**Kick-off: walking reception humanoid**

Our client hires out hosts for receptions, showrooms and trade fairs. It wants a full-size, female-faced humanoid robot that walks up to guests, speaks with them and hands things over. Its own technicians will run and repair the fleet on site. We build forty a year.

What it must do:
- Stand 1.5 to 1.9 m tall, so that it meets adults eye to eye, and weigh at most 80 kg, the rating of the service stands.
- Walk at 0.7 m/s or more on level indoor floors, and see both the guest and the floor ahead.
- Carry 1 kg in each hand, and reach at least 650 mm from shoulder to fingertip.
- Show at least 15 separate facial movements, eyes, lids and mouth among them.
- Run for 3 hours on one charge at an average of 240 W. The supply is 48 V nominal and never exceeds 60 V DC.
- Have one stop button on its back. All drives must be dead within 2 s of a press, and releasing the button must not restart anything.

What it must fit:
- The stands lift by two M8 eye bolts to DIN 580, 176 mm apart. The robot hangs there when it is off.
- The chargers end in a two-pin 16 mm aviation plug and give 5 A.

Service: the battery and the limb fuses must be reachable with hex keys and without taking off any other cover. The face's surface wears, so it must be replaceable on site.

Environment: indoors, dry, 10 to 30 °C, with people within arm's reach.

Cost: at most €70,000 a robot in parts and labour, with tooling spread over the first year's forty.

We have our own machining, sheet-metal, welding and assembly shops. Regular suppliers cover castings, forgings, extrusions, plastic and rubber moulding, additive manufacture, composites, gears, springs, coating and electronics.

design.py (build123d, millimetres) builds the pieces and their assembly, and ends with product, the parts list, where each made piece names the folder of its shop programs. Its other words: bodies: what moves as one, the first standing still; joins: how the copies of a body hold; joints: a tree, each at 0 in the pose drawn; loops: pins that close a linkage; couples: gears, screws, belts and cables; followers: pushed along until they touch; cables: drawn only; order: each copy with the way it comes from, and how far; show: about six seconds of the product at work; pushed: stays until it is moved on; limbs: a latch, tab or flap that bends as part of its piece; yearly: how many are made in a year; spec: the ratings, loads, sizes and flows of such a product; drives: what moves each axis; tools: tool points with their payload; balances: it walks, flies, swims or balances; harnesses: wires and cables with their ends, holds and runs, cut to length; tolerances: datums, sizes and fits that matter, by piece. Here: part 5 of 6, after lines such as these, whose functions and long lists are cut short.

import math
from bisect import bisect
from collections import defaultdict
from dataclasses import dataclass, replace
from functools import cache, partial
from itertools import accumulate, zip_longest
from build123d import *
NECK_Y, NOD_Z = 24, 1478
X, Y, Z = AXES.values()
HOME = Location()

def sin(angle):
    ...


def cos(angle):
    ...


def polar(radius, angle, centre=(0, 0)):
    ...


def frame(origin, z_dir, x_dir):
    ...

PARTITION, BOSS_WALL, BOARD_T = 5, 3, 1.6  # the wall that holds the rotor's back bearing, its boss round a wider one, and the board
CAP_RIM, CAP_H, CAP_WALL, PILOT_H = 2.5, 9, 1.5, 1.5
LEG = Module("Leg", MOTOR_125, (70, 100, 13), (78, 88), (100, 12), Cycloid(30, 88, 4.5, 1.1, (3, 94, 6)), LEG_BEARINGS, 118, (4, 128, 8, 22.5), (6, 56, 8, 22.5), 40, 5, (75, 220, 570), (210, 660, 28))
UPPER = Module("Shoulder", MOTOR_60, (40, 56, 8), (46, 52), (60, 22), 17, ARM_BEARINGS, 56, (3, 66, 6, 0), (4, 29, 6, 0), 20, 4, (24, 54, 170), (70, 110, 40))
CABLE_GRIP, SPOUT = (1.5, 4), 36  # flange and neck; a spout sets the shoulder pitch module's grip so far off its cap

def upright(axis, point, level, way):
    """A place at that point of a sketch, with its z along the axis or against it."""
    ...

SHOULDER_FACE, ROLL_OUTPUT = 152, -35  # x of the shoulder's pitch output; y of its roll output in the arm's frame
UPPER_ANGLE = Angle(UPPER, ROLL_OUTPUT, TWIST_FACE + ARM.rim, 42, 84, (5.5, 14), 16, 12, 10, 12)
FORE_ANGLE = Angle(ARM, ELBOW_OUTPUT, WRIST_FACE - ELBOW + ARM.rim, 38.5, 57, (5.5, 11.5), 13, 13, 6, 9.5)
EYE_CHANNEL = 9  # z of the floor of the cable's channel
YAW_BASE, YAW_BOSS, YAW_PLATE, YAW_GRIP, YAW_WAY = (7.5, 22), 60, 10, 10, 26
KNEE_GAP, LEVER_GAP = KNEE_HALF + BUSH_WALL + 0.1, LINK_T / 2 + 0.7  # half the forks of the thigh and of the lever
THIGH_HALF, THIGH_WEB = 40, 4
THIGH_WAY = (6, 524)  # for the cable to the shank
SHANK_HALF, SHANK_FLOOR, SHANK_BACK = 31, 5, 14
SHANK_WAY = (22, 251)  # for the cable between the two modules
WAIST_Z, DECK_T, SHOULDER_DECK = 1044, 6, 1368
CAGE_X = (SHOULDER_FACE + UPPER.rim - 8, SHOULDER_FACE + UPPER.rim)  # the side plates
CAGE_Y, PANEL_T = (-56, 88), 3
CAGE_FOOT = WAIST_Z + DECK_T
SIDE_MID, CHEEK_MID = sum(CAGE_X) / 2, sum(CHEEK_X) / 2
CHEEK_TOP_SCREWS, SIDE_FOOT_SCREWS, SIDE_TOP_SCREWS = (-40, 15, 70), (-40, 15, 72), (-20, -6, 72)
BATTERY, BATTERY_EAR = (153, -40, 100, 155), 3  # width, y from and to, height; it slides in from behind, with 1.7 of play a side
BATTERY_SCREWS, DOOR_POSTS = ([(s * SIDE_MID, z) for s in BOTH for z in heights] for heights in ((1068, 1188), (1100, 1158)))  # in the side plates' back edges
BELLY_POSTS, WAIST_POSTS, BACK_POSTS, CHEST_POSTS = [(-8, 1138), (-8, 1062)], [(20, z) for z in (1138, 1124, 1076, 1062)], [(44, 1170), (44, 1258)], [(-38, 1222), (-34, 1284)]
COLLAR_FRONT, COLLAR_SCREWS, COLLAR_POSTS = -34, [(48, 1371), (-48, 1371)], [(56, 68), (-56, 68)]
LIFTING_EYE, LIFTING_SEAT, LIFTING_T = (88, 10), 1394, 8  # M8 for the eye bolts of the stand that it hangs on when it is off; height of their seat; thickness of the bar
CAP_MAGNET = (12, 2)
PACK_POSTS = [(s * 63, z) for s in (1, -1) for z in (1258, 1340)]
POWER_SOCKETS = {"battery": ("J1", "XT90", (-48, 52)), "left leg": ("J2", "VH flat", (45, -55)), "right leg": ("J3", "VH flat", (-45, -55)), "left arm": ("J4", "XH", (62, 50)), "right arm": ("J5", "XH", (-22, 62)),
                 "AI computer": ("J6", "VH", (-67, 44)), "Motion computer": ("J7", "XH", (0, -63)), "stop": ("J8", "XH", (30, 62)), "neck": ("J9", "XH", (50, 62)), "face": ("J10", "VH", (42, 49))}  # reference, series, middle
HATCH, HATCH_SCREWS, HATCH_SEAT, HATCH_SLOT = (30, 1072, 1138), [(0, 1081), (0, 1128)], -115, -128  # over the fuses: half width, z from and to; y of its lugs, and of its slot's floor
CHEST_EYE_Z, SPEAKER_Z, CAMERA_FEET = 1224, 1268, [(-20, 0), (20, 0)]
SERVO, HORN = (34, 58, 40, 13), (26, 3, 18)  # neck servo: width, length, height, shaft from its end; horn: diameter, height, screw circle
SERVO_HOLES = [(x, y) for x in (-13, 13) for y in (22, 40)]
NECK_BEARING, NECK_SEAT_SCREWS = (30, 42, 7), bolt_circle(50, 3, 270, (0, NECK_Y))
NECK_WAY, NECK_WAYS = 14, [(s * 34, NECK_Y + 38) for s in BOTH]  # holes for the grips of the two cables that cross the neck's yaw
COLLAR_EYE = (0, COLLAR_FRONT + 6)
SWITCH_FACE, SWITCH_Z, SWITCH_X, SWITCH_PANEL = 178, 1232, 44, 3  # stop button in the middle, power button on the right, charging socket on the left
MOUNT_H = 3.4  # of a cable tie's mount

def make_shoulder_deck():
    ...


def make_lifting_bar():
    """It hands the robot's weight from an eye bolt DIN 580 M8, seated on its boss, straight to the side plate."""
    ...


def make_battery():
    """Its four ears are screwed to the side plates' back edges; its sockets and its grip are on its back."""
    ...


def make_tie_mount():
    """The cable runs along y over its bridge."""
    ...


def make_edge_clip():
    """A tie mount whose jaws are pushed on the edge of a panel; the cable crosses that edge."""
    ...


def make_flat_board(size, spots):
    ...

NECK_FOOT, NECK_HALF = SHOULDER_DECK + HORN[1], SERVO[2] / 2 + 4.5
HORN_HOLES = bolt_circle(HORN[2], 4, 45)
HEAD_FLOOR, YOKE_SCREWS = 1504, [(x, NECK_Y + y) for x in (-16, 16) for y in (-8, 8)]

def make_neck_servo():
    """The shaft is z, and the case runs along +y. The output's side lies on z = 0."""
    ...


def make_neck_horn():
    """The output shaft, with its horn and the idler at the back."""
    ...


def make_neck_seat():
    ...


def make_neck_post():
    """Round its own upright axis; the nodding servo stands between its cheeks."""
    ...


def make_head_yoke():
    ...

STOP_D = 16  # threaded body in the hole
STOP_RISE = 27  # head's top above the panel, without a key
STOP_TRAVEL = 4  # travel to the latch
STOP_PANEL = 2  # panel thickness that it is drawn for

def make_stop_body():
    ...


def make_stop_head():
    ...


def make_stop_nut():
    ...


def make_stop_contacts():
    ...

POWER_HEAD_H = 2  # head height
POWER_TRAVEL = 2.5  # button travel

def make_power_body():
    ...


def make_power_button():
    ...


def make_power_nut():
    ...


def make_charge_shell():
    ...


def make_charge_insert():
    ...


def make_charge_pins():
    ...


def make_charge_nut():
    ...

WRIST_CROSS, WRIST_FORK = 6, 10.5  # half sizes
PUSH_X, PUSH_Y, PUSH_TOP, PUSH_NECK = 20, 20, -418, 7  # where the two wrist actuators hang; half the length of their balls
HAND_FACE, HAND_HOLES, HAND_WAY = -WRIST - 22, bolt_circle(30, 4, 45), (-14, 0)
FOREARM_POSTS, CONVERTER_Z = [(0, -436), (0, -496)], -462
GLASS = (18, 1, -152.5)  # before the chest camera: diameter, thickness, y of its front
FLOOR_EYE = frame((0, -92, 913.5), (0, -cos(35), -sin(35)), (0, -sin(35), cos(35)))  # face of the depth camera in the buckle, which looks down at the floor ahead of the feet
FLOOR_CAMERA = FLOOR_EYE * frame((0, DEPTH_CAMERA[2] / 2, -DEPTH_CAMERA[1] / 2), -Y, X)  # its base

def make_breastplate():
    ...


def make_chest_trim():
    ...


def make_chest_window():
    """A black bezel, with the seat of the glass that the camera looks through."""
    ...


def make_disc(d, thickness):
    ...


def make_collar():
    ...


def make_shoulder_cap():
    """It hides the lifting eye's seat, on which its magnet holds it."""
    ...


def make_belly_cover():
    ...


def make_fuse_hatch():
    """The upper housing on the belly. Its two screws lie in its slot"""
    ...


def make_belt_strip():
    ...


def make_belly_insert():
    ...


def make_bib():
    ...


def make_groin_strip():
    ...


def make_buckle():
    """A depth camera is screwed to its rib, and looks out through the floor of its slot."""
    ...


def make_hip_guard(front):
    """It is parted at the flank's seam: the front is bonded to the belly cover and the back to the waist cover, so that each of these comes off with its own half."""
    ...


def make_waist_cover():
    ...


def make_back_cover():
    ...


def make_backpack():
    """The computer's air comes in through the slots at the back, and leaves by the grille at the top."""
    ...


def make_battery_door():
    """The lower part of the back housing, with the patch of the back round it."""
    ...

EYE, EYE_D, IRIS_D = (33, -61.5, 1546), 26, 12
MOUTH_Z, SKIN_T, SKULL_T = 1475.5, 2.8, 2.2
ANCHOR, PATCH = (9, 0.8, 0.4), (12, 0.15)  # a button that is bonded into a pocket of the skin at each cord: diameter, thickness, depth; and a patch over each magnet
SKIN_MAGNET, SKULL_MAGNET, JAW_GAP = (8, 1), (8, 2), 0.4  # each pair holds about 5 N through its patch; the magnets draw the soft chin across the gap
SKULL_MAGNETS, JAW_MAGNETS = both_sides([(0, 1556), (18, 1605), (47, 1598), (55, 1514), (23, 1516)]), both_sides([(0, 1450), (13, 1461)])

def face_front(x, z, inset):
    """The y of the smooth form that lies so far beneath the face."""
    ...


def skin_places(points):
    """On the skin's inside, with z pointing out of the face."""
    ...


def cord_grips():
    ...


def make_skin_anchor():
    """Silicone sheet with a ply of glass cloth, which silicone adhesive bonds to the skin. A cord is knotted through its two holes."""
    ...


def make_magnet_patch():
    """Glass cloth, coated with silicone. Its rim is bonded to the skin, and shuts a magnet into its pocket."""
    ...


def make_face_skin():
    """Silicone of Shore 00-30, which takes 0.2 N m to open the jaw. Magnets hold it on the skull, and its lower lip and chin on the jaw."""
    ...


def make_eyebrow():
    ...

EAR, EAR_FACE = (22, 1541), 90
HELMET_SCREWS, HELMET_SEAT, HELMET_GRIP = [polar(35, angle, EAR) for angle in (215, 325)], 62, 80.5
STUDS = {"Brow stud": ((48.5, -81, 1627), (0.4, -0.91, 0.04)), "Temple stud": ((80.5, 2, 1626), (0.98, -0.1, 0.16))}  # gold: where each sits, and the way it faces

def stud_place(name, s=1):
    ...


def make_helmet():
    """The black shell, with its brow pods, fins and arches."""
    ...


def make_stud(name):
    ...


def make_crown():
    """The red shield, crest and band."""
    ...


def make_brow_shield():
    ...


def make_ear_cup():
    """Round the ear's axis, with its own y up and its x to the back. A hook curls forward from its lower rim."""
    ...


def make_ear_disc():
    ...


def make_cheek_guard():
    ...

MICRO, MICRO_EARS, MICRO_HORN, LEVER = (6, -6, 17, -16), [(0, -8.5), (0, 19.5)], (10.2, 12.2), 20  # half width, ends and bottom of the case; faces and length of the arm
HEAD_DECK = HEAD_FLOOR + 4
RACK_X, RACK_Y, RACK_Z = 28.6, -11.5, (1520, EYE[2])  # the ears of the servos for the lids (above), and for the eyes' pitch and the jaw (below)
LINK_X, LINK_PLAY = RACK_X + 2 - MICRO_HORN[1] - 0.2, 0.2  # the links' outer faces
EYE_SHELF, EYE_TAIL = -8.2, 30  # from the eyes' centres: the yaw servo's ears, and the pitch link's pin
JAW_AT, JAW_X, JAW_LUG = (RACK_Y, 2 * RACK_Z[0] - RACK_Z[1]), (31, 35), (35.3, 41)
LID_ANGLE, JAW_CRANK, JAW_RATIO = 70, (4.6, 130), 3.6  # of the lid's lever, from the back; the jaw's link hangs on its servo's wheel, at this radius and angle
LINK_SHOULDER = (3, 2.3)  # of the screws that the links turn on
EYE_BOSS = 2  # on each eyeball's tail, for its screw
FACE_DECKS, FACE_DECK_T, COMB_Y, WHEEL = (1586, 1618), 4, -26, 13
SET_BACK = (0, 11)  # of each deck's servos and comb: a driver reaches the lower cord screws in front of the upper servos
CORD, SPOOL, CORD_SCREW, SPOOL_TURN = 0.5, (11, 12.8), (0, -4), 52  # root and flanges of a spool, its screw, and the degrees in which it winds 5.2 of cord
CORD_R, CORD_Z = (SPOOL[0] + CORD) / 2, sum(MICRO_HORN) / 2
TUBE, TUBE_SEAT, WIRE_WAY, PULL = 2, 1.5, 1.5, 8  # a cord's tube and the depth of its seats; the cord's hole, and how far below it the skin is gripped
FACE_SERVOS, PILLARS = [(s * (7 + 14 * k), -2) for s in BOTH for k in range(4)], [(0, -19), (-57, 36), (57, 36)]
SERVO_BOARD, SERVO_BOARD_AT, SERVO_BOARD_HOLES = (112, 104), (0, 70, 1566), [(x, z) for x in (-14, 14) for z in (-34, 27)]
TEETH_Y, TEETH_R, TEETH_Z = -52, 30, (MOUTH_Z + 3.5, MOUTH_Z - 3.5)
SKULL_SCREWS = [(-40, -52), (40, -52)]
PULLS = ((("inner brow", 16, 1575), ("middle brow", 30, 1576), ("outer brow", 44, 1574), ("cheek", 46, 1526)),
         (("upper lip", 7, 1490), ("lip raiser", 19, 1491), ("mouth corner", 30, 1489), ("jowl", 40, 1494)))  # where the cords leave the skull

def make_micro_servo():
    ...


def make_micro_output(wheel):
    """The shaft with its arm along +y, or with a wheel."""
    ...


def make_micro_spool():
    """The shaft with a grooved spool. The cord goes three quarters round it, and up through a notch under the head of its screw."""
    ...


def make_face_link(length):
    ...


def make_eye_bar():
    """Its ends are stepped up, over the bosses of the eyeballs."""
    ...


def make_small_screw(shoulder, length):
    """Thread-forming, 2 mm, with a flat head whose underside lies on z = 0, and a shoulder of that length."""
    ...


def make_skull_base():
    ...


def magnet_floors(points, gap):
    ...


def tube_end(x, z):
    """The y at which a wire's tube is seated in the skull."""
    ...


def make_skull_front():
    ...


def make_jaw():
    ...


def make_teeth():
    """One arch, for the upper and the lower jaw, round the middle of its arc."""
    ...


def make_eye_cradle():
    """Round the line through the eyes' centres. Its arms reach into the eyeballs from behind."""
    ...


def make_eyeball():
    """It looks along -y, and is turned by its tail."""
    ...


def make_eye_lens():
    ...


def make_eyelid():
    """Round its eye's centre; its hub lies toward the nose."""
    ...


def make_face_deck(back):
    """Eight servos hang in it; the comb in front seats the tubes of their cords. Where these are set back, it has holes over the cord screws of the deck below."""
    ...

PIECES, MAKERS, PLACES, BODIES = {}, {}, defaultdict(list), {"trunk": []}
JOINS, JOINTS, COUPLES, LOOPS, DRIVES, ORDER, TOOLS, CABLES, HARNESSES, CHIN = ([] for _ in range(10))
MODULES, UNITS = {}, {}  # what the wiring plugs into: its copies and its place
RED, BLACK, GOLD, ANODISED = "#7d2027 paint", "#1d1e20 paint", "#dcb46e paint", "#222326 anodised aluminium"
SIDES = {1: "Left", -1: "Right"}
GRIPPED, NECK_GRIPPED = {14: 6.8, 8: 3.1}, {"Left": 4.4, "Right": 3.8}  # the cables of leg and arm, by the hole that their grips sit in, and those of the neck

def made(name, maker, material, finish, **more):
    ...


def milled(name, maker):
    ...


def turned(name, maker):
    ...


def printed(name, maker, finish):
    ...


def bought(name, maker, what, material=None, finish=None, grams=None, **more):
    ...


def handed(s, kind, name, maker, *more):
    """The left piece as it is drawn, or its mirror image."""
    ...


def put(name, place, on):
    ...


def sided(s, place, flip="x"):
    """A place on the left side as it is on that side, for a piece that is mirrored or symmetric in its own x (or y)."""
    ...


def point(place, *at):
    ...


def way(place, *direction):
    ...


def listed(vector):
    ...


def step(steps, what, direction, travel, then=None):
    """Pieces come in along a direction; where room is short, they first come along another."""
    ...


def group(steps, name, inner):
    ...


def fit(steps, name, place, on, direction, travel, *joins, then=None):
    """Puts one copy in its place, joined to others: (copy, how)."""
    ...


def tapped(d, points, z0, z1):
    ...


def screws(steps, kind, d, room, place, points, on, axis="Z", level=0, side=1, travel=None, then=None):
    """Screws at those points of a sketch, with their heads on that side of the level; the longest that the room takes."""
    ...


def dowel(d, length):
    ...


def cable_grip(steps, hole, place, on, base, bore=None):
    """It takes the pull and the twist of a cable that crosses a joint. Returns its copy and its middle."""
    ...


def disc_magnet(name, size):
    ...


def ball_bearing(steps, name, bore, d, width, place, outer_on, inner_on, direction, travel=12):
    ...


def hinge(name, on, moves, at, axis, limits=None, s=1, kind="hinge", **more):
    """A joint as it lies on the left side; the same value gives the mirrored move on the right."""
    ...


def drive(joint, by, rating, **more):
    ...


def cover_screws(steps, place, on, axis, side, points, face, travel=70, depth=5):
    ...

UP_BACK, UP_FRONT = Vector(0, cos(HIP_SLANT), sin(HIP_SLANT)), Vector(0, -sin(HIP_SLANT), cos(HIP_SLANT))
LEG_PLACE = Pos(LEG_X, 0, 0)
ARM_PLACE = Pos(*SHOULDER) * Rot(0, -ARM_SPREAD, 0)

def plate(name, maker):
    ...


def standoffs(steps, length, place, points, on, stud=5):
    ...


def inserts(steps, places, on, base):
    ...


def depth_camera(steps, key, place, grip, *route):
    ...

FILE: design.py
def neck_servo(steps, joint, place, case_on, horn_on, direction, travel):
    what = "geared bus servo 34 x 58 x 40, 270 to 1, absolute encoder, CAN, 12 V, 10.6 N m at stall"
    pair = [put(bought("Neck servo", make_neck_servo, what, "aluminium", "#222326 plastic", 145, threads=tapped(3, SERVO_HOLES, 0, -SERVO[2])), place, case_on),
            put(bought("Neck servo horn", make_neck_horn, what, "aluminium", "#222326 plastic", 18, threads=tapped(3, HORN_HOLES, HORN[1], 0.1) + tapped(3, HORN_HOLES, -SERVO[2] - HORN[1], -SERVO[2] - 0.1)), place, horn_on)]
    step(steps, pair, direction, travel)
    drive(joint, pair, (2.2, 8, 115))
    UNITS[joint] = pair[0], place


def build_neck():
    steps, deck, axis = [], Pos(0, 0, SHOULDER_DECK), Pos(0, NECK_Y, 0)
    hinge("neck yaw", "trunk", "neck", (0, NECK_Y, NOD_Z), (0, 0, 1), (-50, 50))
    hinge("neck pitch", "neck", "head", (0, NECK_Y, NOD_Z), (1, 0, 0), (-27, 27))
    floor = fit(steps, plate("Shoulder deck", make_shoulder_deck), deck, "trunk", Z, 0)
    for side, p in zip(SIDES.values(), NECK_WAYS):
        UNITS[f"{side.lower()} neck grip"] = cable_grip(steps, NECK_WAY, deck * Pos(*p, DECK_T), "trunk", floor, NECK_GRIPPED[side])
    neck_servo(steps, "neck yaw", axis * deck, "trunk", "neck", -Z, 20)
    screws(steps, "ISO10642", 3, 12, axis * deck, SERVO_HOLES, "trunk", level=DECK_T)
    depth_camera(steps, "depth camera", frame((0, COLLAR_EYE[1] + 4, SHOULDER_DECK), -Z, X), DECK_T, -Z, 10)
    seat = fit(steps, turned("Neck bearing seat", make_neck_seat), axis * deck * Pos(0, 0, DECK_T), "trunk", Z, 10)
    screws(steps, "ISO7380", 3, 8, deck, NECK_SEAT_SCREWS, "trunk", level=DECK_T + 3)
    column = []  # the bearing is pressed on the loose post, with an anvil in its fork; both then slide into the seat, wet with retaining compound
    post = fit(column, milled("Neck post", make_neck_post), axis, "neck", Z, 0)
    outer, inner = ball_bearing(column, "6806", *NECK_BEARING, axis * deck * Pos(0, 0, DECK_T + 1), "trunk", "neck", -Z, 16)
    JOINS.extend([[inner, post, "press"], [outer, seat, "glue"]])
    step(steps, group(steps, "neck post", column), Z, 20)
    screws(steps, "ISO4762", 3, 12, axis, HORN_HOLES, "neck", level=NECK_FOOT + 9.2, travel=90)
    neck_servo(steps, "neck pitch", frame((SERVO[2] / 2, NECK_Y, NOD_Z), X, -Y), "neck", "head", Z, 50)
    for s in SIDES:
        screws(steps, "ISO7380", 3, 10, axis, [(x, NOD_Z - y) for x, y in SERVO_HOLES], "neck", "X", s * NECK_HALF, s)
    step(ORDER, group(ORDER, "neck", steps), Z, 60)
    for s in SIDES:
        fit(ORDER, handed(s, made, "lifting bar", make_lifting_bar, "steel C45", "blackened steel"), HOME, "trunk", Z, 20)
    screws(ORDER, "ISO4762", 4, LIFTING_T + DECK_T + 8, deck, [(s * SIDE_MID, y) for s in (1, -1) for y in SIDE_TOP_SCREWS], "trunk", level=DECK_T + LIFTING_T)


def glued_pair(steps, name, maker, finish, on, base, direction, travel=60):
    """A trim piece on each side."""
    for s in SIDES:
        fit(steps, handed(s, printed, name, maker, finish), HOME, on, Vector(s * direction[0], *direction[1:]).normalized(), travel, (base, "glue"))


def back_housing():
    """With the stop button, the power button and the charging socket. Their nuts are drawn for a thinner panel, and stand so much further along their threads."""
    steps, extra = [], SWITCH_PANEL - STOP_PANEL
    at = lambda x, depth=0: frame((x, SWITCH_FACE - depth, SWITCH_Z), Y, -X)
    thread = lambda male, z0, z1: [{"male": male, "d": STOP_D, "pitch": 1, "from": [0, 0, z0], "to": [0, 0, z1]}]

    def button(name, x, body_, knob, top, stroke):
        step(steps, (put(body_, at(x), "trunk"), put(knob, at(x), name)), Y, 36)
        hinge(name, "trunk", name, (x, SWITCH_FACE + top, SWITCH_Z), (0, -1, 0), (0, stroke), kind="slide")

    fit(steps, printed("Back housing", make_backpack, RED), HOME, "trunk", Y, 0)
    what = "emergency stop button 16 mm, 30 mm head, twist release, 2 NC"
    button("stop button", 0, bought("Stop button body", make_stop_body, what, "pa6", "black plastic", 5, threads=thread(True, -9.5, -0.5)),
           bought("Stop button head", make_stop_head, what, "pa6", "red plastic", 6), STOP_RISE, STOP_TRAVEL)
    fit(steps, bought("Stop button nut", make_stop_nut, what, "pa6", "grey plastic", 1.5, threads=thread(False, -5.9, -2)), at(0, extra), "trunk", -Y, 10)
    fit(steps, bought("Stop button contacts", make_stop_contacts, what, "pa6", "grey plastic", 5), at(0), "trunk", -Y, 10)
    what = "panel push button 16 mm, latching, flush, 3 A"
    button("power button", -SWITCH_X, bought("Power button body", make_power_body, what, "stainless steel 304", "stainless steel", 13.7, threads=thread(True, 0, -15)),
           bought("Power button", make_power_button, what, "stainless steel 304", "stainless steel", 2.3), POWER_HEAD_H, POWER_TRAVEL)
    fit(steps, bought("Power button nut", make_power_nut, what, "nickel brass", "nickel", 2.4, threads=thread(False, -2, -5)), at(-SWITCH_X, extra), "trunk", -Y, 32)
    what = "GX aviation connector, 16 mm panel socket, 2 pins, 125 V, 7 A"  # its pins are dead until the pack's management board finds a charger
    parts = (bought("Charging socket shell", make_charge_shell, what, "zinc alloy, nickel plated", "nickel", 9.6, threads=thread(True, 0, 11.5)),
             bought("Charging socket insert", make_charge_insert, what, "phenolic", "black plastic", 1.2), bought("Charging socket pins", make_charge_pins, what, "brass, silver plated", "brass", 0.91))
    shell, insert, pins = (put(part, at(SWITCH_X, SWITCH_PANEL), "trunk") for part in parts)
    step(steps, (shell, insert, pins), -Y, 16)
    JOINS.extend([[insert, shell, "press"], [pins, insert, "press"]])
    fit(steps, bought("Charging socket nut", make_charge_nut, what, "brass, nickel plated", "nickel", 1.4, threads=thread(False, 2, 4)), at(SWITCH_X, SWITCH_PANEL - extra), "trunk", Y, 12)
    return steps


def trunk_covers():
    def screwed(name, maker, finish, direction, points):
        cover = fit(ORDER, printed(name, maker, finish), HOME, "trunk", direction, 160)
        for s in SIDES:
            cover_screws(ORDER, HOME, "trunk", "X", s, points, s * CAGE_X[1], 72)
        return cover

    waist = screwed("Waist cover", make_waist_cover, BLACK, Y, WAIST_POSTS)
    glued_pair(ORDER, "rear hip guard", partial(make_hip_guard, False), BLACK, "trunk", waist, (1, 0, 0), 30)
    screwed("Back cover", make_back_cover, BLACK, Y, BACK_POSTS)
    belly = screwed("Belly cover", make_belly_cover, BLACK, -Y, BELLY_POSTS)
    glued_pair(ORDER, "belly insert", make_belly_insert, RED, "trunk", belly, (0, -1, 0))
    glued_pair(ORDER, "groin strip", make_groin_strip, BLACK, "trunk", belly, (0, -1, 0))
    glued_pair(ORDER, "belt strip", make_belt_strip, GOLD, "trunk", belly, (1, -1, 0), 40)
    glued_pair(ORDER, "hip guard", partial(make_hip_guard, True), BLACK, "trunk", belly, (1, 0, 0), 40)
    buckle = []
    fit(buckle, printed("Buckle", make_buckle, RED), HOME, "trunk", -Y, 0, (belly, "glue"))
    depth_camera(buckle, "floor camera", FLOOR_CAMERA, 3, way(FLOOR_EYE, 0, 0, -1), 40)
    step(ORDER, group(ORDER, "buckle", buckle), -Y, 70)
    inserts(ORDER, [upright("Y", p, HATCH_SEAT, -1) for p in HATCH_SCREWS], "trunk", belly)
    fit(ORDER, printed("Bib", make_bib, RED), HOME, "trunk", -Y, 60, (belly, "glue"))
    chest_ = screwed("Breastplate", make_breastplate, RED, -Y, CHEST_POSTS)
    fit(ORDER, printed("Chest trim", make_chest_trim, GOLD), HOME, "trunk", -Y, 170, (chest_, "glue"))
    window = fit(ORDER, made("Chest window", make_chest_window, "resin", "#1a1b1e plastic"), HOME, "trunk", -Y, 20, (chest_, "glue"))
    glass = bought("Camera glass", partial(make_disc, *GLASS[:2]), f"coated glass disc {GLASS[0]} x {GLASS[1]}", "glass", "clear", 0.6)
    fit(ORDER, glass, upright("Y", (0, CHEST_EYE_Z), GLASS[2], 1), "trunk", -Y, 6, (window, "glue"))
    fit(ORDER, printed("Collar", make_collar, BLACK), HOME, "trunk", Z, 250)
    cover_screws(ORDER, HOME, "trunk", "Y", -1, COLLAR_SCREWS, COLLAR_FRONT, 50)
    cover_screws(ORDER, HOME, "trunk", "Z", 1, COLLAR_POSTS, SHOULDER_DECK + DECK_T, 60)
    for s, side in SIDES.items():
        lid = []
        cap = fit(lid, handed(s, printed, "shoulder cap", make_shoulder_cap, BLACK), HOME, "trunk", Z, 0)
        fit(lid, disc_magnet("Cap magnet", CAP_MAGNET), Pos(s * LIFTING_EYE[0], LIFTING_EYE[1], LIFTING_SEAT), "trunk", -Z, 6, (cap, "glue"), (f"{side} lifting bar-1", "magnet"))
        step(ORDER, group(ORDER, f"{side.lower()} shoulder cap", lid), Z, 30)
    step(ORDER, group(ORDER, "back housing", back_housing()), Y, 100)
    cover_screws(ORDER, HOME, "trunk", "Y", 1, PACK_POSTS, CAGE_Y[1] + PANEL_T, 95, 3)


def service_parts():
    """What comes out again for service goes in last: the battery behind its door, and the hatch over the fuses."""
    what = "protected lithium-ion battery pack 48 V 20 Ah, 960 Wh, 40 A, 80 A for 10 s, with management board, switch input, charging port, thermistors and fuse"
    fit(ORDER, bought("Battery", make_battery, what, "lithium cells in an aluminium case", "dark blue paint", 5400), Pos(0, 0, CAGE_FOOT), "trunk", Y, 230)
    screws(ORDER, "ISO4762", 4, BATTERY_EAR + 8, HOME, BATTERY_SCREWS, "trunk", "Y", CAGE_Y[1] + BATTERY_EAR, travel=50)
    fit(ORDER, printed("Battery door", make_battery_door, RED), HOME, "trunk", Y, 100)
    cover_screws(ORDER, HOME, "trunk", "Y", 1, DOOR_POSTS, CAGE_Y[1], 40)
    fit(ORDER, printed("Fuse hatch", make_fuse_hatch, BLACK), HOME, "trunk", -Y, 50)
    cover_screws(ORDER, HOME, "trunk", "Y", -1, HATCH_SCREWS, HATCH_SEAT, 30)


# ---------------------------------------------------------------- head
MICRO_SERVO = "micro servo 13 g, metal gears, 6 V, 0.22 N m"


def small_screws(steps, shoulder, length, place, points, on, level, side=1, travel=None):
    kind, size = ("Link screw", f"shoulder screw for plastics, shoulder {LINK_SHOULDER[0]} x {shoulder}, thread") if shoulder else ("Cord screw", "flat-headed screw for plastics,")
    thread = {"male": True, "d": 2, "pitch": -0.5, "from": [0, 0, -shoulder], "to": [0, 0, -shoulder - length]}
    name = bought(f"{kind} 2x{length}", partial(make_small_screw, shoulder, length), f"{size} 2 x {length}", "steel", "blackened steel", 0.3 if shoulder else 0.2, threads=[thread])
    step(steps, [put(name, place * upright("Z", p, level, side), on) for p in points], way(place, 0, 0, side), travel or shoulder + length + 2)


def micro_servo(steps, name, place, on, route, arm=None, limits=None, joint=None, under=False, ears=MICRO_EARS, sense=1, ratio=1):
    """A servo whose output is the body and the hinge of that name; arm is the way its arm points, or the hole in its wheel; without one it has a spool. It drives that hinge, or a joint that it is linked to."""
    shaft, horn = way(place, 0, 0, 1), "spool" if not arm else "wheel" if ratio > 1 else "arm"
    case = put(bought("Micro servo", make_micro_servo, MICRO_SERVO, "plastic", "#2a2b30 plastic", 12), place, on)
    output = put(bought(f"Micro servo {horn}", partial(make_micro_output, horn == "wheel") if arm else make_micro_spool, MICRO_SERVO, "plastic", "white plastic", 1), frame(place.position, shaft, arm.cross(shaft)) if arm else place, name)
    step(steps, (case, output), *route)
    screws(steps, "TAPPING", 2.2, 6.5, place, ears, on, level=0 if under else 2, side=-1 if under else 1)
    hinge(name, on, name, tuple(place.position), tuple(shaft * sense), limits)
    drive(joint or name, (case, output), (round(0.08 * ratio, 2), round(0.22 * ratio, 2), round(500 / ratio)))
    UNITS[name] = case, place


def face_link(steps, name, crank_on, follower_on, x, start, end, follower_inside):
    """A link from a servo's arm to its follower, in a plane across x, on two shoulder screws that are driven tight."""
    s, length = math.copysign(1, x), math.dist(start, end)
    along = Vector(0, end[0] - start[0], end[1] - start[1])
    place = frame((x, *start), -X * s, along.cross(-X * s))
    fit(steps, printed(f"Face link {length:.0f}", partial(make_face_link, round(length, 1)), "white plastic"), place, name, *((Z, 60) if follower_on == "jaw" else (Y, 20)), then=None if follower_on == "jaw" else Z * 90)
    small_screws(steps, LINK_SHOULDER[1], 2, place, [(0, 0)], crank_on, 2.1)
    small_screws(steps, LINK_SHOULDER[1], 4, place, [(0, length)], follower_on, *((-0.1, -1) if follower_inside else (2.1, 1)))
    hinge(name, crank_on, name, (x, *start), (1, 0, 0))
    LOOPS.append({"between": [name, follower_on], "at": [x, *end], "axis": [1, 0, 0]})


def build_eyes(steps, base):
    _, y, z = EYE
    centre, eyes, bar = Pos(0, y, z), [], EYE_SHELF + MICRO_HORN[1] + LINK_PLAY
    hinge("eye pitch", "head", "eye cradle", (0, y, z), (1, 0, 0), (-18, 18))
    cradle = fit(eyes, printed("Eye cradle", make_eye_cradle, "white plastic"), centre, "eye cradle", Z, 0)
    for s, side in SIDES.items():
        on, place = f"{side.lower()} eye", centre * Pos(s * EYE[0], 0, 0)
        hinge(on, "eye cradle", on, (s * EYE[0], y, z), (0, 0, 1))
        ball = fit(eyes, made("Eyeball", make_eyeball, "resin", "white plastic"), place, on, -Y, 40)
        fit(eyes, made("Eye lens", make_eye_lens, "resin", "#2b2f2a plastic"), place, on, -Y, 6, (ball, "glue"))
        fit(eyes, dowel(2, 20), place * Pos(0, 0, -10), "eye cradle", Z, 26, (cradle, "glue"))
        LOOPS.append({"between": ["eye bar", on], "at": [s * EYE[0], y + LEVER, z + bar + EYE_BOSS], "axis": [0, 0, 1]})
    step(steps, group(steps, "eyes", eyes), Z, 60)
    for s, side in SIDES.items():
        on = f"{side.lower()} lid"
        hinge(on, "head", on, (s * EYE[0], y, z), (1, 0, 0), (0, 38))
        fit(steps, handed(s, made, "eyelid", make_eyelid, "resin", "#3a2622 paint"), Pos(s * EYE[0], y, z), on, UP_FRONT, 40)
        fit(steps, dowel(3, 10), frame((s * 6.4, y, z), X * s, Y), "head", -X * s, 11, (base, "glue"), then=Z * 40)
    micro_servo(steps, "eye yaw", centre * Pos(0, 0, EYE_SHELF), "eye cradle", (Z, 40), Y, (-25, 25), ears=MICRO_EARS[:1])
    hinge("eye bar", "eye yaw", "eye bar", (0, y + LEVER, z), (0, 0, 1))
    fit(steps, printed("Eye bar", make_eye_bar, "white plastic"), centre * Pos(0, LEVER, bar), "eye bar", Z, 40)
    for x, on, boss in ((EYE[0], "left eye", EYE_BOSS), (0, "eye yaw", 0), (-EYE[0], "right eye", EYE_BOSS)):
        small_screws(steps, LINK_SHOULDER[1], 2 + boss, centre, [(x, LEVER)], on, bar + boss + 2.1)

def pull_cord(s, k, spool, deck, back, x, z):
    """A braided polyethylene cord. It is laid round the k-th spool of a deck, threaded through a PTFE tube and the skull, and knotted to its anchor while the skin is held off. Once the skin is on,
    it is drawn taut and clamped. It draws the skin up along its slot, and the skin springs back. Those for the cheeks and the mouth go down beside the eyes."""
    shaft, level = (FACE_SERVOS[k][0], FACE_SERVOS[k][1] + back), deck + FACE_DECK_T + CORD_Z
    start = shaft[0] + CORD_R
    seat, end, grip, lane = (start, COMB_Y + back + TUBE_SEAT, level), (x, tube_end(x, z), z), (x, face_front(x, z - PULL, SKIN_T), z - PULL), -41 + 4 * k
    if z > EYE[2]:
        middle = [((start, -48, level - 26), (0, -0.4, -1))]
    elif z > HEAD_DECK:
        middle = [((53, -39, level - 22), -Z), ((52, -44, 1556), -Z)]
    else:
        middle = [(((2 * start + 49) / 3, -38, level - 16), (0.3 * (3 - k), 0, -1)), ((49, lane, 1556), -Z), ((47, lane, HEAD_DECK), (-0.1, -0.1, -1)), (((x + 44) / 2, -54 + k, 1497 - k), (-0.7 + 0.2 * k, -0.7, -0.1))]
    route = lambda points, on="head": [[on, listed((s * p[0], p[1], p[2])), listed((s * u, v, w))] for p, (u, v, w) in points]
    wound = lambda angle, rise=0: ((*polar(CORD_R + 0.05, angle, shaft), level + rise), (sin(angle), -cos(angle), -rise))
    groove = route([wound(275, 0.6), *map(wound, range(255, 30, -35))], spool) + route([wound(20), wound(0), (seat, -Y)])
    CABLES.append({"d": CORD, "finish": "white polyethylene braid", "through": groove})
    CABLES.append({"d": TUBE, "finish": "white plastic", "through": route([(seat, -Y), *middle, (end, -Y)])})
    CABLES.append({"d": CORD, "finish": "white polyethylene braid", "through": route([(p, (Vector(grip) - Vector(end)).normalized()) for p in (end, grip)])})


def skull_magnets(steps, points, on, base, gap=0):
    return [fit(steps, disc_magnet("Skull magnet", SKULL_MAGNET), seat, on, way(seat, 0, 0, 1), 6, (base, "glue")) for seat in magnet_floors(points, gap)]


def build_head():
    steps, (_, y, z) = [], EYE
    base = fit(steps, printed("Skull base", make_skull_base, "white plastic"), HOME, "head", Z, 0)
    fit(steps, milled("Head yoke", make_head_yoke), Pos(0, NECK_Y, NOD_Z), "head", -Z, 10)
    screws(steps, "ISO7380", 3, 10, HOME, YOKE_SCREWS, "head", level=HEAD_DECK)
    place = frame(SERVO_BOARD_AT, -Y, X)
    UNITS["face"] = fit(steps, made("Face board", partial(make_flat_board, SERVO_BOARD, SERVO_BOARD_HOLES), "FR4", "black"), place, "head", Z, 120), place
    screws(steps, "TAPPING", 2.9, 9.5, place, SERVO_BOARD_HOLES, "head", level=BOARD_T)
    build_eyes(steps, base)
    hinge("jaw", "head", "jaw", (0, *JAW_AT), (1, 0, 0), (0, 10))
    jaw = fit(steps, printed("Jaw", make_jaw, "white plastic"), HOME, "jaw", -Z, 30)
    fit(steps, made("Teeth", make_teeth, "resin", "white plastic"), Pos(0, TEETH_Y, TEETH_Z[1]), "jaw", Z, 8, (jaw, "glue"))
    skull_magnets(steps, JAW_MAGNETS, "jaw", jaw, JAW_GAP)
    for s, side in SIDES.items():
        lid_on, rack = f"{side.lower()} lid", [frame((s * (RACK_X + 2), RACK_Y, height), -X * s, Z * s) for height in RACK_Z]
        fit(steps, dowel(3, 10), frame((s * JAW_X[0], *JAW_AT), X * s, Y), "head", X * s, 14, (base, "glue"))
        name, joint, on, end = ("eye pitch", "eye pitch", "eye cradle", (y + EYE_TAIL, z)) if s > 0 else ("jaw", "jaw", "jaw", (JAW_AT[0] - LEVER, JAW_AT[1]))
        crank, ratio = ((LEVER, 180), 1) if s > 0 else (JAW_CRANK, JAW_RATIO)
        micro_servo(steps, f"{name} servo", rack[0], "head", (Z, 50), Vector(0, *polar(1, crank[1])), joint=joint, under=True, ratio=ratio)
        face_link(steps, f"{name} link", f"{name} servo", on, s * LINK_X, polar(*crank, (RACK_Y, RACK_Z[0])), end, s > 0)
        micro_servo(steps, f"{lid_on} servo", rack[1], "head", (Z, 30), Vector(0, cos(LID_ANGLE), sin(LID_ANGLE)), joint=lid_on, under=True)
        face_link(steps, f"{lid_on} link", f"{lid_on} servo", lid_on, s * LINK_X, polar(LEVER, LID_ANGLE, (RACK_Y, z)), polar(LEVER, LID_ANGLE, (y, z)), True)
    inserts(steps, [Pos(*p, FACE_DECKS[0]) for p in PILLARS], "head", base)
    for title, height, back, pulls in zip(("Face deck", "Upper face deck"), FACE_DECKS, SET_BACK, reversed(PULLS)):
        deck, top = [], Pos(0, 0, height + FACE_DECK_T)
        fit(deck, printed(title, partial(make_face_deck, back), "white plastic"), Pos(0, 0, height), "head", Z, 0)
        for s, side in SIDES.items():
            for k, (pull, *target) in enumerate(pulls):
                micro_servo(deck, f"{side.lower()} {pull}", top * Pos(s * FACE_SERVOS[k][0], FACE_SERVOS[k][1] + back, 0), "head", (Z, 20), limits=(0, SPOOL_TURN), sense=s)
                pull_cord(s, k, f"{side.lower()} {pull}", height, back, *target)
        step(steps, group(steps, f"face deck {height}", deck), Z, 30)
        if height == FACE_DECKS[0]:
            standoffs(steps, FACE_DECKS[1] - height - FACE_DECK_T, top, PILLARS, "head", 10)
        else:
            screws(steps, "ISO7380", 3, 10, top, PILLARS, "head")
    front = []
    skull = fit(front, printed("Skull front", make_skull_front, "white plastic"), HOME, "head", Z, 0)
    fit(front, "Teeth", Pos(0, TEETH_Y, TEETH_Z[0]), "head", -Z, 10, (skull, "glue"))
    magnets = skull_magnets(front, SKULL_MAGNETS, "head", skull)
    step(steps, group(steps, "skull front", front), -Y, 70)
    screws(steps, "TAPPING", 2.9, 9.5, HOME, SKULL_SCREWS, "head", level=HEAD_FLOOR, side=-1)
    step(ORDER, group(ORDER, "head", steps), Z, 60)
    for s in SIDES:
        screws(ORDER, "ISO7380", 3, 6, Pos(0, NECK_Y, NOD_Z), HORN_HOLES, "head", "X", s * (SERVO[2] / 2 + HORN[1] + 4.05), s)
    return magnets


def head_covers(magnets):
    mask = []
    face = fit(mask, made("Face skin", make_face_skin, "silicone", "#e3b5a2 plastic"), HOME, "head", -Y, 0)
    bonded = lambda name, maker, place: fit(mask, made(name, maker, "silicone", "white plastic"), place, "head", way(place, 0, 0, -1), 6, (face, "glue"))
    for place in skin_places(cord_grips()):
        bonded("Skin anchor", make_skin_anchor, place)
    for place, mate in zip_longest(skin_places(SKULL_MAGNETS + JAW_MAGNETS), magnets):
        magnet = fit(mask, disc_magnet("Skin magnet", SKIN_MAGNET), place, "head", way(place, 0, 0, -1), 6)
        patch = bonded("Magnet patch", make_magnet_patch, place * Pos(0, 0, -PATCH[1]))
        if mate:
            JOINS.append([magnet, mate, "magnet"])
        else:
            CHIN.extend([magnet, patch])
    step(ORDER, group(ORDER, "face", mask), -Y, 90)
    for name, (_, place) in UNITS.items():  # the cords are drawn taut and clamped
        if BODIES.get(name, [""])[0].startswith("Micro servo spool"):
            small_screws(ORDER, 0, 2, place, [CORD_SCREW], name, MICRO_HORN[1], travel=40)
    for s in SIDES:
        fit(ORDER, handed(s, made, "eyebrow", make_eyebrow, "silicone", "#2c2220 plastic"), HOME, "head", -Y, 20, (face, "glue"))
    steps = []
    shell = fit(steps, printed("Helmet", make_helmet, BLACK), HOME, "head", Z, 0)
    crown = fit(steps, printed("Crown", make_crown, RED), HOME, "head", Z, 90, (shell, "glue"))
    fit(steps, printed("Brow shield", make_brow_shield, GOLD), HOME, "head", -Y, 10, (crown, "glue"))
    for s in SIDES:
        ear = sided(s, frame((0, *EAR), X, Y))
        for name in STUDS:
            fit(steps, printed(name, partial(make_stud, name), GOLD), stud_place(name, s), "head", way(stud_place(name, s), 0, 0, 1), 10, (shell, "glue"))
        cup = fit(steps, handed(s, printed, "ear cup", make_ear_cup, BLACK), ear, "head", X * s, 20, (shell, "glue"))
        fit(steps, printed("Ear disc", make_ear_disc, RED), ear, "head", X * s, 20, (cup, "glue"))
    step(ORDER, group(ORDER, "helmet", steps), Z, 220)
    for s in SIDES:
        fit(ORDER, handed(s, printed, "cheek guard", make_cheek_guard, RED), HOME, "head", -Z, 40)
        screws(ORDER, "TAPPING", 2.9, 25, HOME, HELMET_SCREWS, "head", "X", s * HELMET_GRIP, s)


# ---------------------------------------------------------------- wiring
# Each limb is a chain of 48 V and CAN from module to module, through their hollow shafts. The ways are given for the left side.
# All that crosses a joint is fine-stranded. In a module's lined tube the wires lie loose, and they are gripped with the joint at the middle of its range.
# The twist on the axis is then at most 1060 degrees a metre in an arm, of 1250 that its pair bears, and 550 in a leg, of 690.
BUSES = ("LL", "RL", "LA", "RA", "HD")  # CAN: legs, arms, and the head with the neck; the inertial unit has a port of its own
PLUG_TOP = {"VH": 16.5, "PHD": 9}  # of a mated plug above its board
FREE = {  # lengths of each harness from plug to hold to plug
    "leg feed": [54, 54], "hip roll to hip yaw": [50, 130, 110], "hip yaw to hip pitch": [50, 165, 95], "hip pitch to knee": [65, 164, 60], "knee to upper ankle crank": [120, 100, 94, 195, 110],
    "upper ankle crank to lower ankle crank": [180], "left arm feed": [145, 80], "right arm feed": [150, 80], "shoulder pitch to shoulder roll": [72, 141, 55], "shoulder roll to arm twist": [33, 180, 50],
    "arm twist to elbow": [25, 125, 50], "elbow to forearm twist": [25, 110, 60], "forearm feed": [25, 97, 27], "battery lead": [68, 160, 110], "AI computer feed": [260], "motion computer loom": [125],
    "stop lead": [205], "stop tail": [100], "power button lead": [100], "charging lead": [105], "inertial unit lead": [75], "neck feed": [105, 160], "face feed": [130, 195, 105, 104], "chest camera cable": [225],
    "speaker lead": [190], "network cable": [155, 110, 85, 145], "floor camera cable": [150, 110, 85, 135, 105],
    "front wrist lead": [38], "back wrist lead": [38], "hand lead": [85], "nodding servo lead": [42, 100, 42], "depth camera cable": [115], "eye yaw lead": [120], "eye pitch servo lead": [60], "lid servo lead": [60], "jaw servo lead": [60],
    "upper lip lead": [50], "lip raiser lead": [50], "mouth corner lead": [50], "jowl lead": [50], "inner brow lead": [40], "middle brow lead": [40], "outer brow lead": [40], "cheek lead": [40],
}


def spots(place, *points):
    return [point(place, *p) for p in points]


def mirrored(s, vector):
    x, y, z = vector
    return listed((s * x, y, z))


def tied(s, copy, at, along):
    """The hold of a cable tie round that copy."""
    return {"tie": copy, "at": mirrored(s, at), "along": mirrored(s, along)}


def tie(s, base, at, normal, along, then=None, lift=1.9):
    """Sticks a mount on that copy, and gives the hold for a cable that is tied to it."""
    mount = bought("Tie mount", make_tie_mount, "self-adhesive cable tie mount 10 x 10", "PA66", "black plastic", 0.2)
    place, on = sided(s, frame(at, normal, along.cross(normal))), next(name for name, members in BODIES.items() if base in members)
    return tied(s, fit(ORDER, mount, place, on, way(place, 0, 0, 1), 6, (base, "glue"), then=then), Vector(at) + normal * (MOUNT_H + lift), along)


def clipped(base, at, lift):
    """Pushes a clip up on the top edge of a panel's window, and gives the hold for a cable that goes back through it."""
    clip = bought("Edge clip", make_edge_clip, f"edge clip with steel claws, for a panel of {PANEL_T} and a cable tie", "PA66", "black plastic", 0.6)
    return tied(1, fit(ORDER, clip, frame(at, -Z, -X), "trunk", -Z, 7, (base, "clamp")), Vector(at) - Z * (MOUNT_H + lift), Y)


def gripped(grip, k):
    """k: 1 where the cable comes out at the grip's flange, -1 where it goes in."""
    copy, place = grip
    return {"by": copy, "at": listed(place.position), "along": listed(way(place, 0, 0, k))}


def harness(name, ends, route, s=1, cover="twisted", after=None, loose=None, **content):
    """It is laid after the latest step, unless another is named. The route holds points and holds; loose: the number of the hold after which the wires twist, and have no cover."""
    lengths, holds = iter(FREE.get(name) or FREE.get(name.removeprefix("left ").removeprefix("right "), [0] * 9)), {}
    vias = [["a", next(lengths)]]
    for item in route:
        if isinstance(item, dict):
            holds[key := f"hold {len(holds) + 1}"] = item
            vias[-1].append(key)
            vias.append([key, next(lengths)])
        else:
            vias[-1].append(mirrored(s, item))
    vias[-1].append("b")
    runs = [{"via": via, **({"cover": cover} if cover and k != loose else {})} for k, via in enumerate(vias)]
    HARNESSES.append({"name": name, "after": after or ORDER[-1]["put"][-1], "ends": dict(zip("ab", ends)), "holds": holds, "runs": runs, **content})


def cores(*rows):
    """Pin to pin: net, size and colour, amps."""
    return [[net, f"a.{pin}", f"b.{pin}", size, amps] for pin, (net, size, amps) in enumerate(rows, 1)]


def bus(power, signal, amps, rail="+48V", can="CANH CANL"):
    high, low = can.split()
    return cores((rail, f"AWG{power} PTFE flex red", amps), ("GND", f"AWG{power} PTFE flex black", amps), (high, f"AWG{signal} PTFE flex white", 0.05), (low, f"AWG{signal} PTFE flex blue", 0.05))


def twisted_pair(nets, pin, size=0.34, d=2.6):
    high, low = nets.split()
    return {"kind": f"1x2x{size} twisted pair, PTFE robot cable", "d": d, "from": "a", "to": "b", "cores": [[high, str(pin), str(pin), "white", 0.05], [low, str(pin + 1), str(pin + 1), "blue", 0.05]]}


def feed(gauge, count, amps, rail="+48V", can="CANH CANL", pair=()):
    """So many wires side by side for each pole, and a twisted pair."""
    poles = [(net, f"AWG{gauge} PTFE flex {colour}", round(amps / count, 2)) for net, colour in ((rail, "red"), ("GND", "black")) for _ in range(count)]
    return {"wires": cores(*poles), "cables": [twisted_pair(can, 2 * count + 1, *pair)]}


leg_bus, arm_bus = partial(feed, 16), partial(feed, 24, 2, pair=(0.08, 1.6))


def can_pair(name, renamed=False):
    return " ".join(f"{net}_{name}>{net}" if renamed else f"{net}_{name}" for net in ("CANH", "CANL"))


def branch(name):
    """A limb's rail and bus, by their names on the power board and on its drivers."""
    return f"+48V_{name}>+48V", can_pair(name, True)


def power_socket(name, **more):
    return {"board": UNITS["power"][0], "ref": POWER_SOCKETS[name][0], "keyed": "label", **more}


def unit_end(copy, by, place, at, out, row=X, **more):
    return {"on": copy, "by": by, "at": listed(point(place, *at)), "out": listed(way(place, *out)), "row": listed(way(place, *row)), **more}


def module_socket(s, name, k, **more):
    """k: the side of the left module's x on which it stands."""
    return {"board": MODULES[f"{SIDES[s].lower()} {name}"]["board"], "ref": "J1" if k * s < 0 else "J2", "keyed": "label", **more}


def left(name):
    return MODULES[f"left {name}"]["place"]


def arch(name, k, rise=None):
    """Between a module's socket and the grip in its cap."""
    m = MODULES[f"left {name}"]["kind"]
    (x, y), top = m.motor.sockets[1], m.back - PLUG_TOP[m.motor.plugs[2]]
    return spots(left(name), (k * x / 2, y / 2, top - (rise or m.motor.plugs[0] / 2)))


def through(s, name, k, rise=None):
    """From a module's socket through its grip and its tube, and out at its output."""
    return [*arch(name, k, rise), gripped(MODULES[f"{SIDES[s].lower()} {name}"]["grip"], -1), *spots(left(name), (0, 0, MODULES[f"left {name}"]["kind"].wall), (0, 0, 0))]


def beside(s, name, z, lift, come=(0, 0, -30)):
    """A tie on a module's housing, for the cable that comes along it to its socket."""
    place, unit = left(name), MODULES[f"{SIDES[s].lower()} {name}"]
    return tie(s, unit["housing"], point(place, 0, unit["kind"].motor.d / 2, z), way(place, 0, 1, 0), way(place, 0, 0, -1), way(sided(s, place), *come), lift)


def chain(s, first, k, second, j, route, cover="twisted", **content):
    """From one module to the next. The second housing is put on after the wires are threaded."""
    harness(f"{SIDES[s].lower()} {first} to {second}", (module_socket(s, first, k), module_socket(s, second, j, fitted_in_place=True)), route, s, cover, **content)


def wire_leg(s):
    side, yaw = SIDES[s].lower(), left("hip yaw")
    frame_, shank = f"{SIDES[s]} outer thigh frame-1", f"{SIDES[s]} shank-1"
    leg = lambda *points: spots(LEG_PLACE, *points)
    held = lambda copy, normal, *at, along=-Z, then=None: tie(s, copy, point(LEG_PLACE, *at), normal, along, then, 2.6)
    harness(f"{side} leg feed", (power_socket(f"{side} leg", out=[0, 0, -1]), module_socket(s, "hip roll", -1)), [(50, -72, 1050), tie(s, "Waist deck-1", (70, -46, WAIST_Z), -Z, Vector(0.5, 0.87, 0), -Y * 60, 3.7), (79, -28, 1027)], s, "sleeve",
            **leg_bus(3, 16, *branch(f"{side[0].upper()}L")))
    channel = [*spots(yaw, (0, 62, -31), (0, 56, -48)), beside(s, "hip yaw", -66, 3.7), *spots(yaw, (-4, 51, -92), (-14, 31, -110), (-25, 7, -106))]
    chain(s, "hip roll", 1, "hip yaw", -1, through(s, "hip roll", 1) + channel, "sleeve", loose=1, **leg_bus(3, 16))
    bracket = [*spots(yaw, (-2, 0, 16), (-16, 0, YAW_WAY)), gripped(UNITS[f"{side} yaw grip"], 1), *spots(yaw, (-78, 3, 36), (-88, 9, 56), (-86, 16, 76))]
    chain(s, "hip yaw", 1, "hip pitch", 1, through(s, "hip yaw", 1) + bracket, "sleeve", loose=1, **leg_bus(3, 16))
    knee = [*spots(left("knee"), (0, 0, 0), (0, 0, LEG.wall)), gripped(MODULES[f"{side} knee"]["grip"], 1), *arch("knee", -s, 8)]
    chain(s, "hip pitch", -1, "knee", -s, through(s, "hip pitch", -1, 22) + knee, None, **leg_bus(3, 16))
    # Above the knee the cable is tied facing forward, so that its slack swells into one wide loop beside the link as the knee bends.
    loop = leg((12, -35, 526), (12, -26, 503), (12, 7, 478), (11, 20, 424))
    down = [*leg((89, 17 * s, 746), (80, 3 + 9 * s, 722), (56, 8, 696)), held(frame_, X, THIGH_HALF, 10, 666), held(frame_, X, THIGH_HALF, 10, 572), *leg((38, 7, 538), (20, *THIGH_WAY)),
            held(frame_, -X, KNEE_GAP, -12, 535, along=Vector(0, -cos(25), sin(25)), then=Y * 70), *loop, held(shank, Y, 10, SHANK_BACK, 379), *leg((18, 29, 350), (38, 28, 334), (56, 23, 320))]
    chain(s, "knee", s, "upper ankle crank", 1, down, "sleeve", **leg_bus(1, 7, "+48V_ANKLE>+48V"))
    chain(s, "upper ankle crank", -1, "lower ankle crank", -1, leg((56, 20, 272), (48, 22, 255), (30, *SHANK_WAY), (-30, *SHANK_WAY), (-48, 22, 247), (-56, 20, 230)), "sleeve", **leg_bus(1, 3.5))


def over_eye(name, a):
    """Along the channel in a bracket's eye, and through its leg."""
    top = EYE_CHANNEL + 1.5
    return spots(name, (0, 0, 5), (0, -7, top), (0, -20, top), (0, -a.knee - 2, top), (0, -a.knee - 10, 2))


def wire_arm(s):
    side, arm = SIDES[s].lower(), sided(s, ARM_PLACE)
    on_arm = lambda *points: spots(ARM_PLACE, *points)
    on_leg = lambda bracket, *at: tied(s, f"{bracket}-{1 + (s < 0)}", point(ARM_PLACE, *at), way(ARM_PLACE, 0, 0, -1))
    start = [(64, -86, 1204)] if s > 0 else [(30, -88, 1210), (52, -80, 1232)]
    harness(f"{side} arm feed", (power_socket(f"{side} arm"), module_socket(s, "shoulder pitch", -1)), [*start, (68, -58, 1262), tie(s, f"Side plate-{1 + (s < 0)}", (CAGE_X[0], -22, 1300), -X, Vector(0, 1, 1).normalized(), Z * 20), (68, 4, 1326), (66, 18, 1341)], s,
            **arm_bus(2, *branch(f"{side[0].upper()}A")))
    roll = left("shoulder roll")
    spout = spots(left("shoulder pitch"), (13, 13, UPPER.back - SPOUT), (12, 12, UPPER.back - SPOUT - CAP_H - 4))
    chain(s, "shoulder pitch", 1, "shoulder roll", -1, [*spout, *through(s, "shoulder pitch", 1, SPOUT + 11), *spots(roll, (0, 47, -36), (0, 42, -45)), beside(s, "shoulder roll", -56, 1.6), *spots(roll, (-3, 36, -74), (-9, 22, -81))],
          loose=1, **arm_bus(1.8))
    eye = over_eye(ARM_PLACE * frame((0, ROLL_OUTPUT, 0), -Y, X), UPPER_ANGLE)
    inner = ROLL_OUTPUT - UPPER_ANGLE.inner + 1.6
    chain(s, "shoulder roll", 1, "arm twist", -1, [*through(s, "shoulder roll", 1), *eye, on_leg("Upper arm bracket", 0, inner, -76), *on_arm((9, -15, -92), (11, -11.5, -104))], loose=1, **arm_bus(1.5))
    elbow = left("elbow")
    chain(s, "arm twist", 1, "elbow", 1, [*through(s, "arm twist", 1), *spots(elbow, (0, 49, -25), (0, 40, -32)), beside(s, "elbow", -48, 1.6, (30 * s, 0, 0)), *spots(elbow, (3, 32, -64), (8, 20, -71.5))], loose=1, **arm_bus(1.3))
    bench = f"@{side} forearm twist module"  # its two plugs go in before the forearm's cover
    harness(f"{side} elbow to forearm twist", (module_socket(s, "elbow", -1, fitted_in_place=True, after=f"@{side} forearm"), module_socket(s, "forearm twist", -1)),
            [*through(s, "elbow", -1, 6), *over_eye(elbow, FORE_ANGLE)[:-2], tied(s, f"Forearm bracket-{1 + (s < 0)}", point(elbow, 0, -32, EYE_CHANNEL + 1.6), way(elbow, 0, -1, 0)), *over_eye(elbow, FORE_ANGLE)[-2:],
             *on_arm((-20, -3, -307), (-13, -8, -313))], s, after=bench, loose=1, **arm_bus(1.1))
    converter, x = UNITS[f"{side} converter"][0], -s * (WRIST_FORK + 8)
    socket = lambda by, y, z, out, row: unit_end(converter, by, arm, (x, y, CONVERTER_Z + z), out, row)
    harness(f"{side} forearm feed", (module_socket(s, "forearm twist", 1), socket("JST PHD 8", 0, 22, Z, Y) | {"fitted_in_place": True, "after": f"@{side} wrist"}),
            [*through(s, "forearm twist", 1), *on_arm((0, -1, -403), (-3, -7, -410)), on_leg("Forearm frame", -7.5, -WRIST_CROSS - 1.8, -417), *on_arm((-12, -8, -424), (-17, -3, -429))],
            s, after=bench, loose=1, **arm_bus(0.9))
    for k, name in ((-1, "front"), (1, "back")):
        lead = unit_end(UNITS[f"{side} {name} wrist actuator"][0], "lead", arm, (s * (PUSH_X - 6.5), k * PUSH_Y, PUSH_TOP - 30), -X * s, Z, pitch=1)
        harness(f"{side} {name} wrist lead", (socket("JST GH 4", k * 12, 10, Y * k, Z), lead), on_arm((-13, k * 21, -452), (0, k * 23, -450)), s, wires=bus(28, 28, 0.3, "+24V"))
    lead = unit_end(f"{SIDES[s]} palm-1", "lead", arm, (s * HAND_WAY[0], 0, HAND_FACE), Z, Y, pitch=1, fitted_in_place=True)
    harness(f"{side} hand lead", (socket("JST PH 4", 0, -22, -Z, Y) | {"fitted_in_place": True}, lead), on_arm((-17, 0, -505), (-17, 6, -522), (-19, 4, -536)), s, "sleeve", wires=bus(24, 28, 1.2, "+24V"))
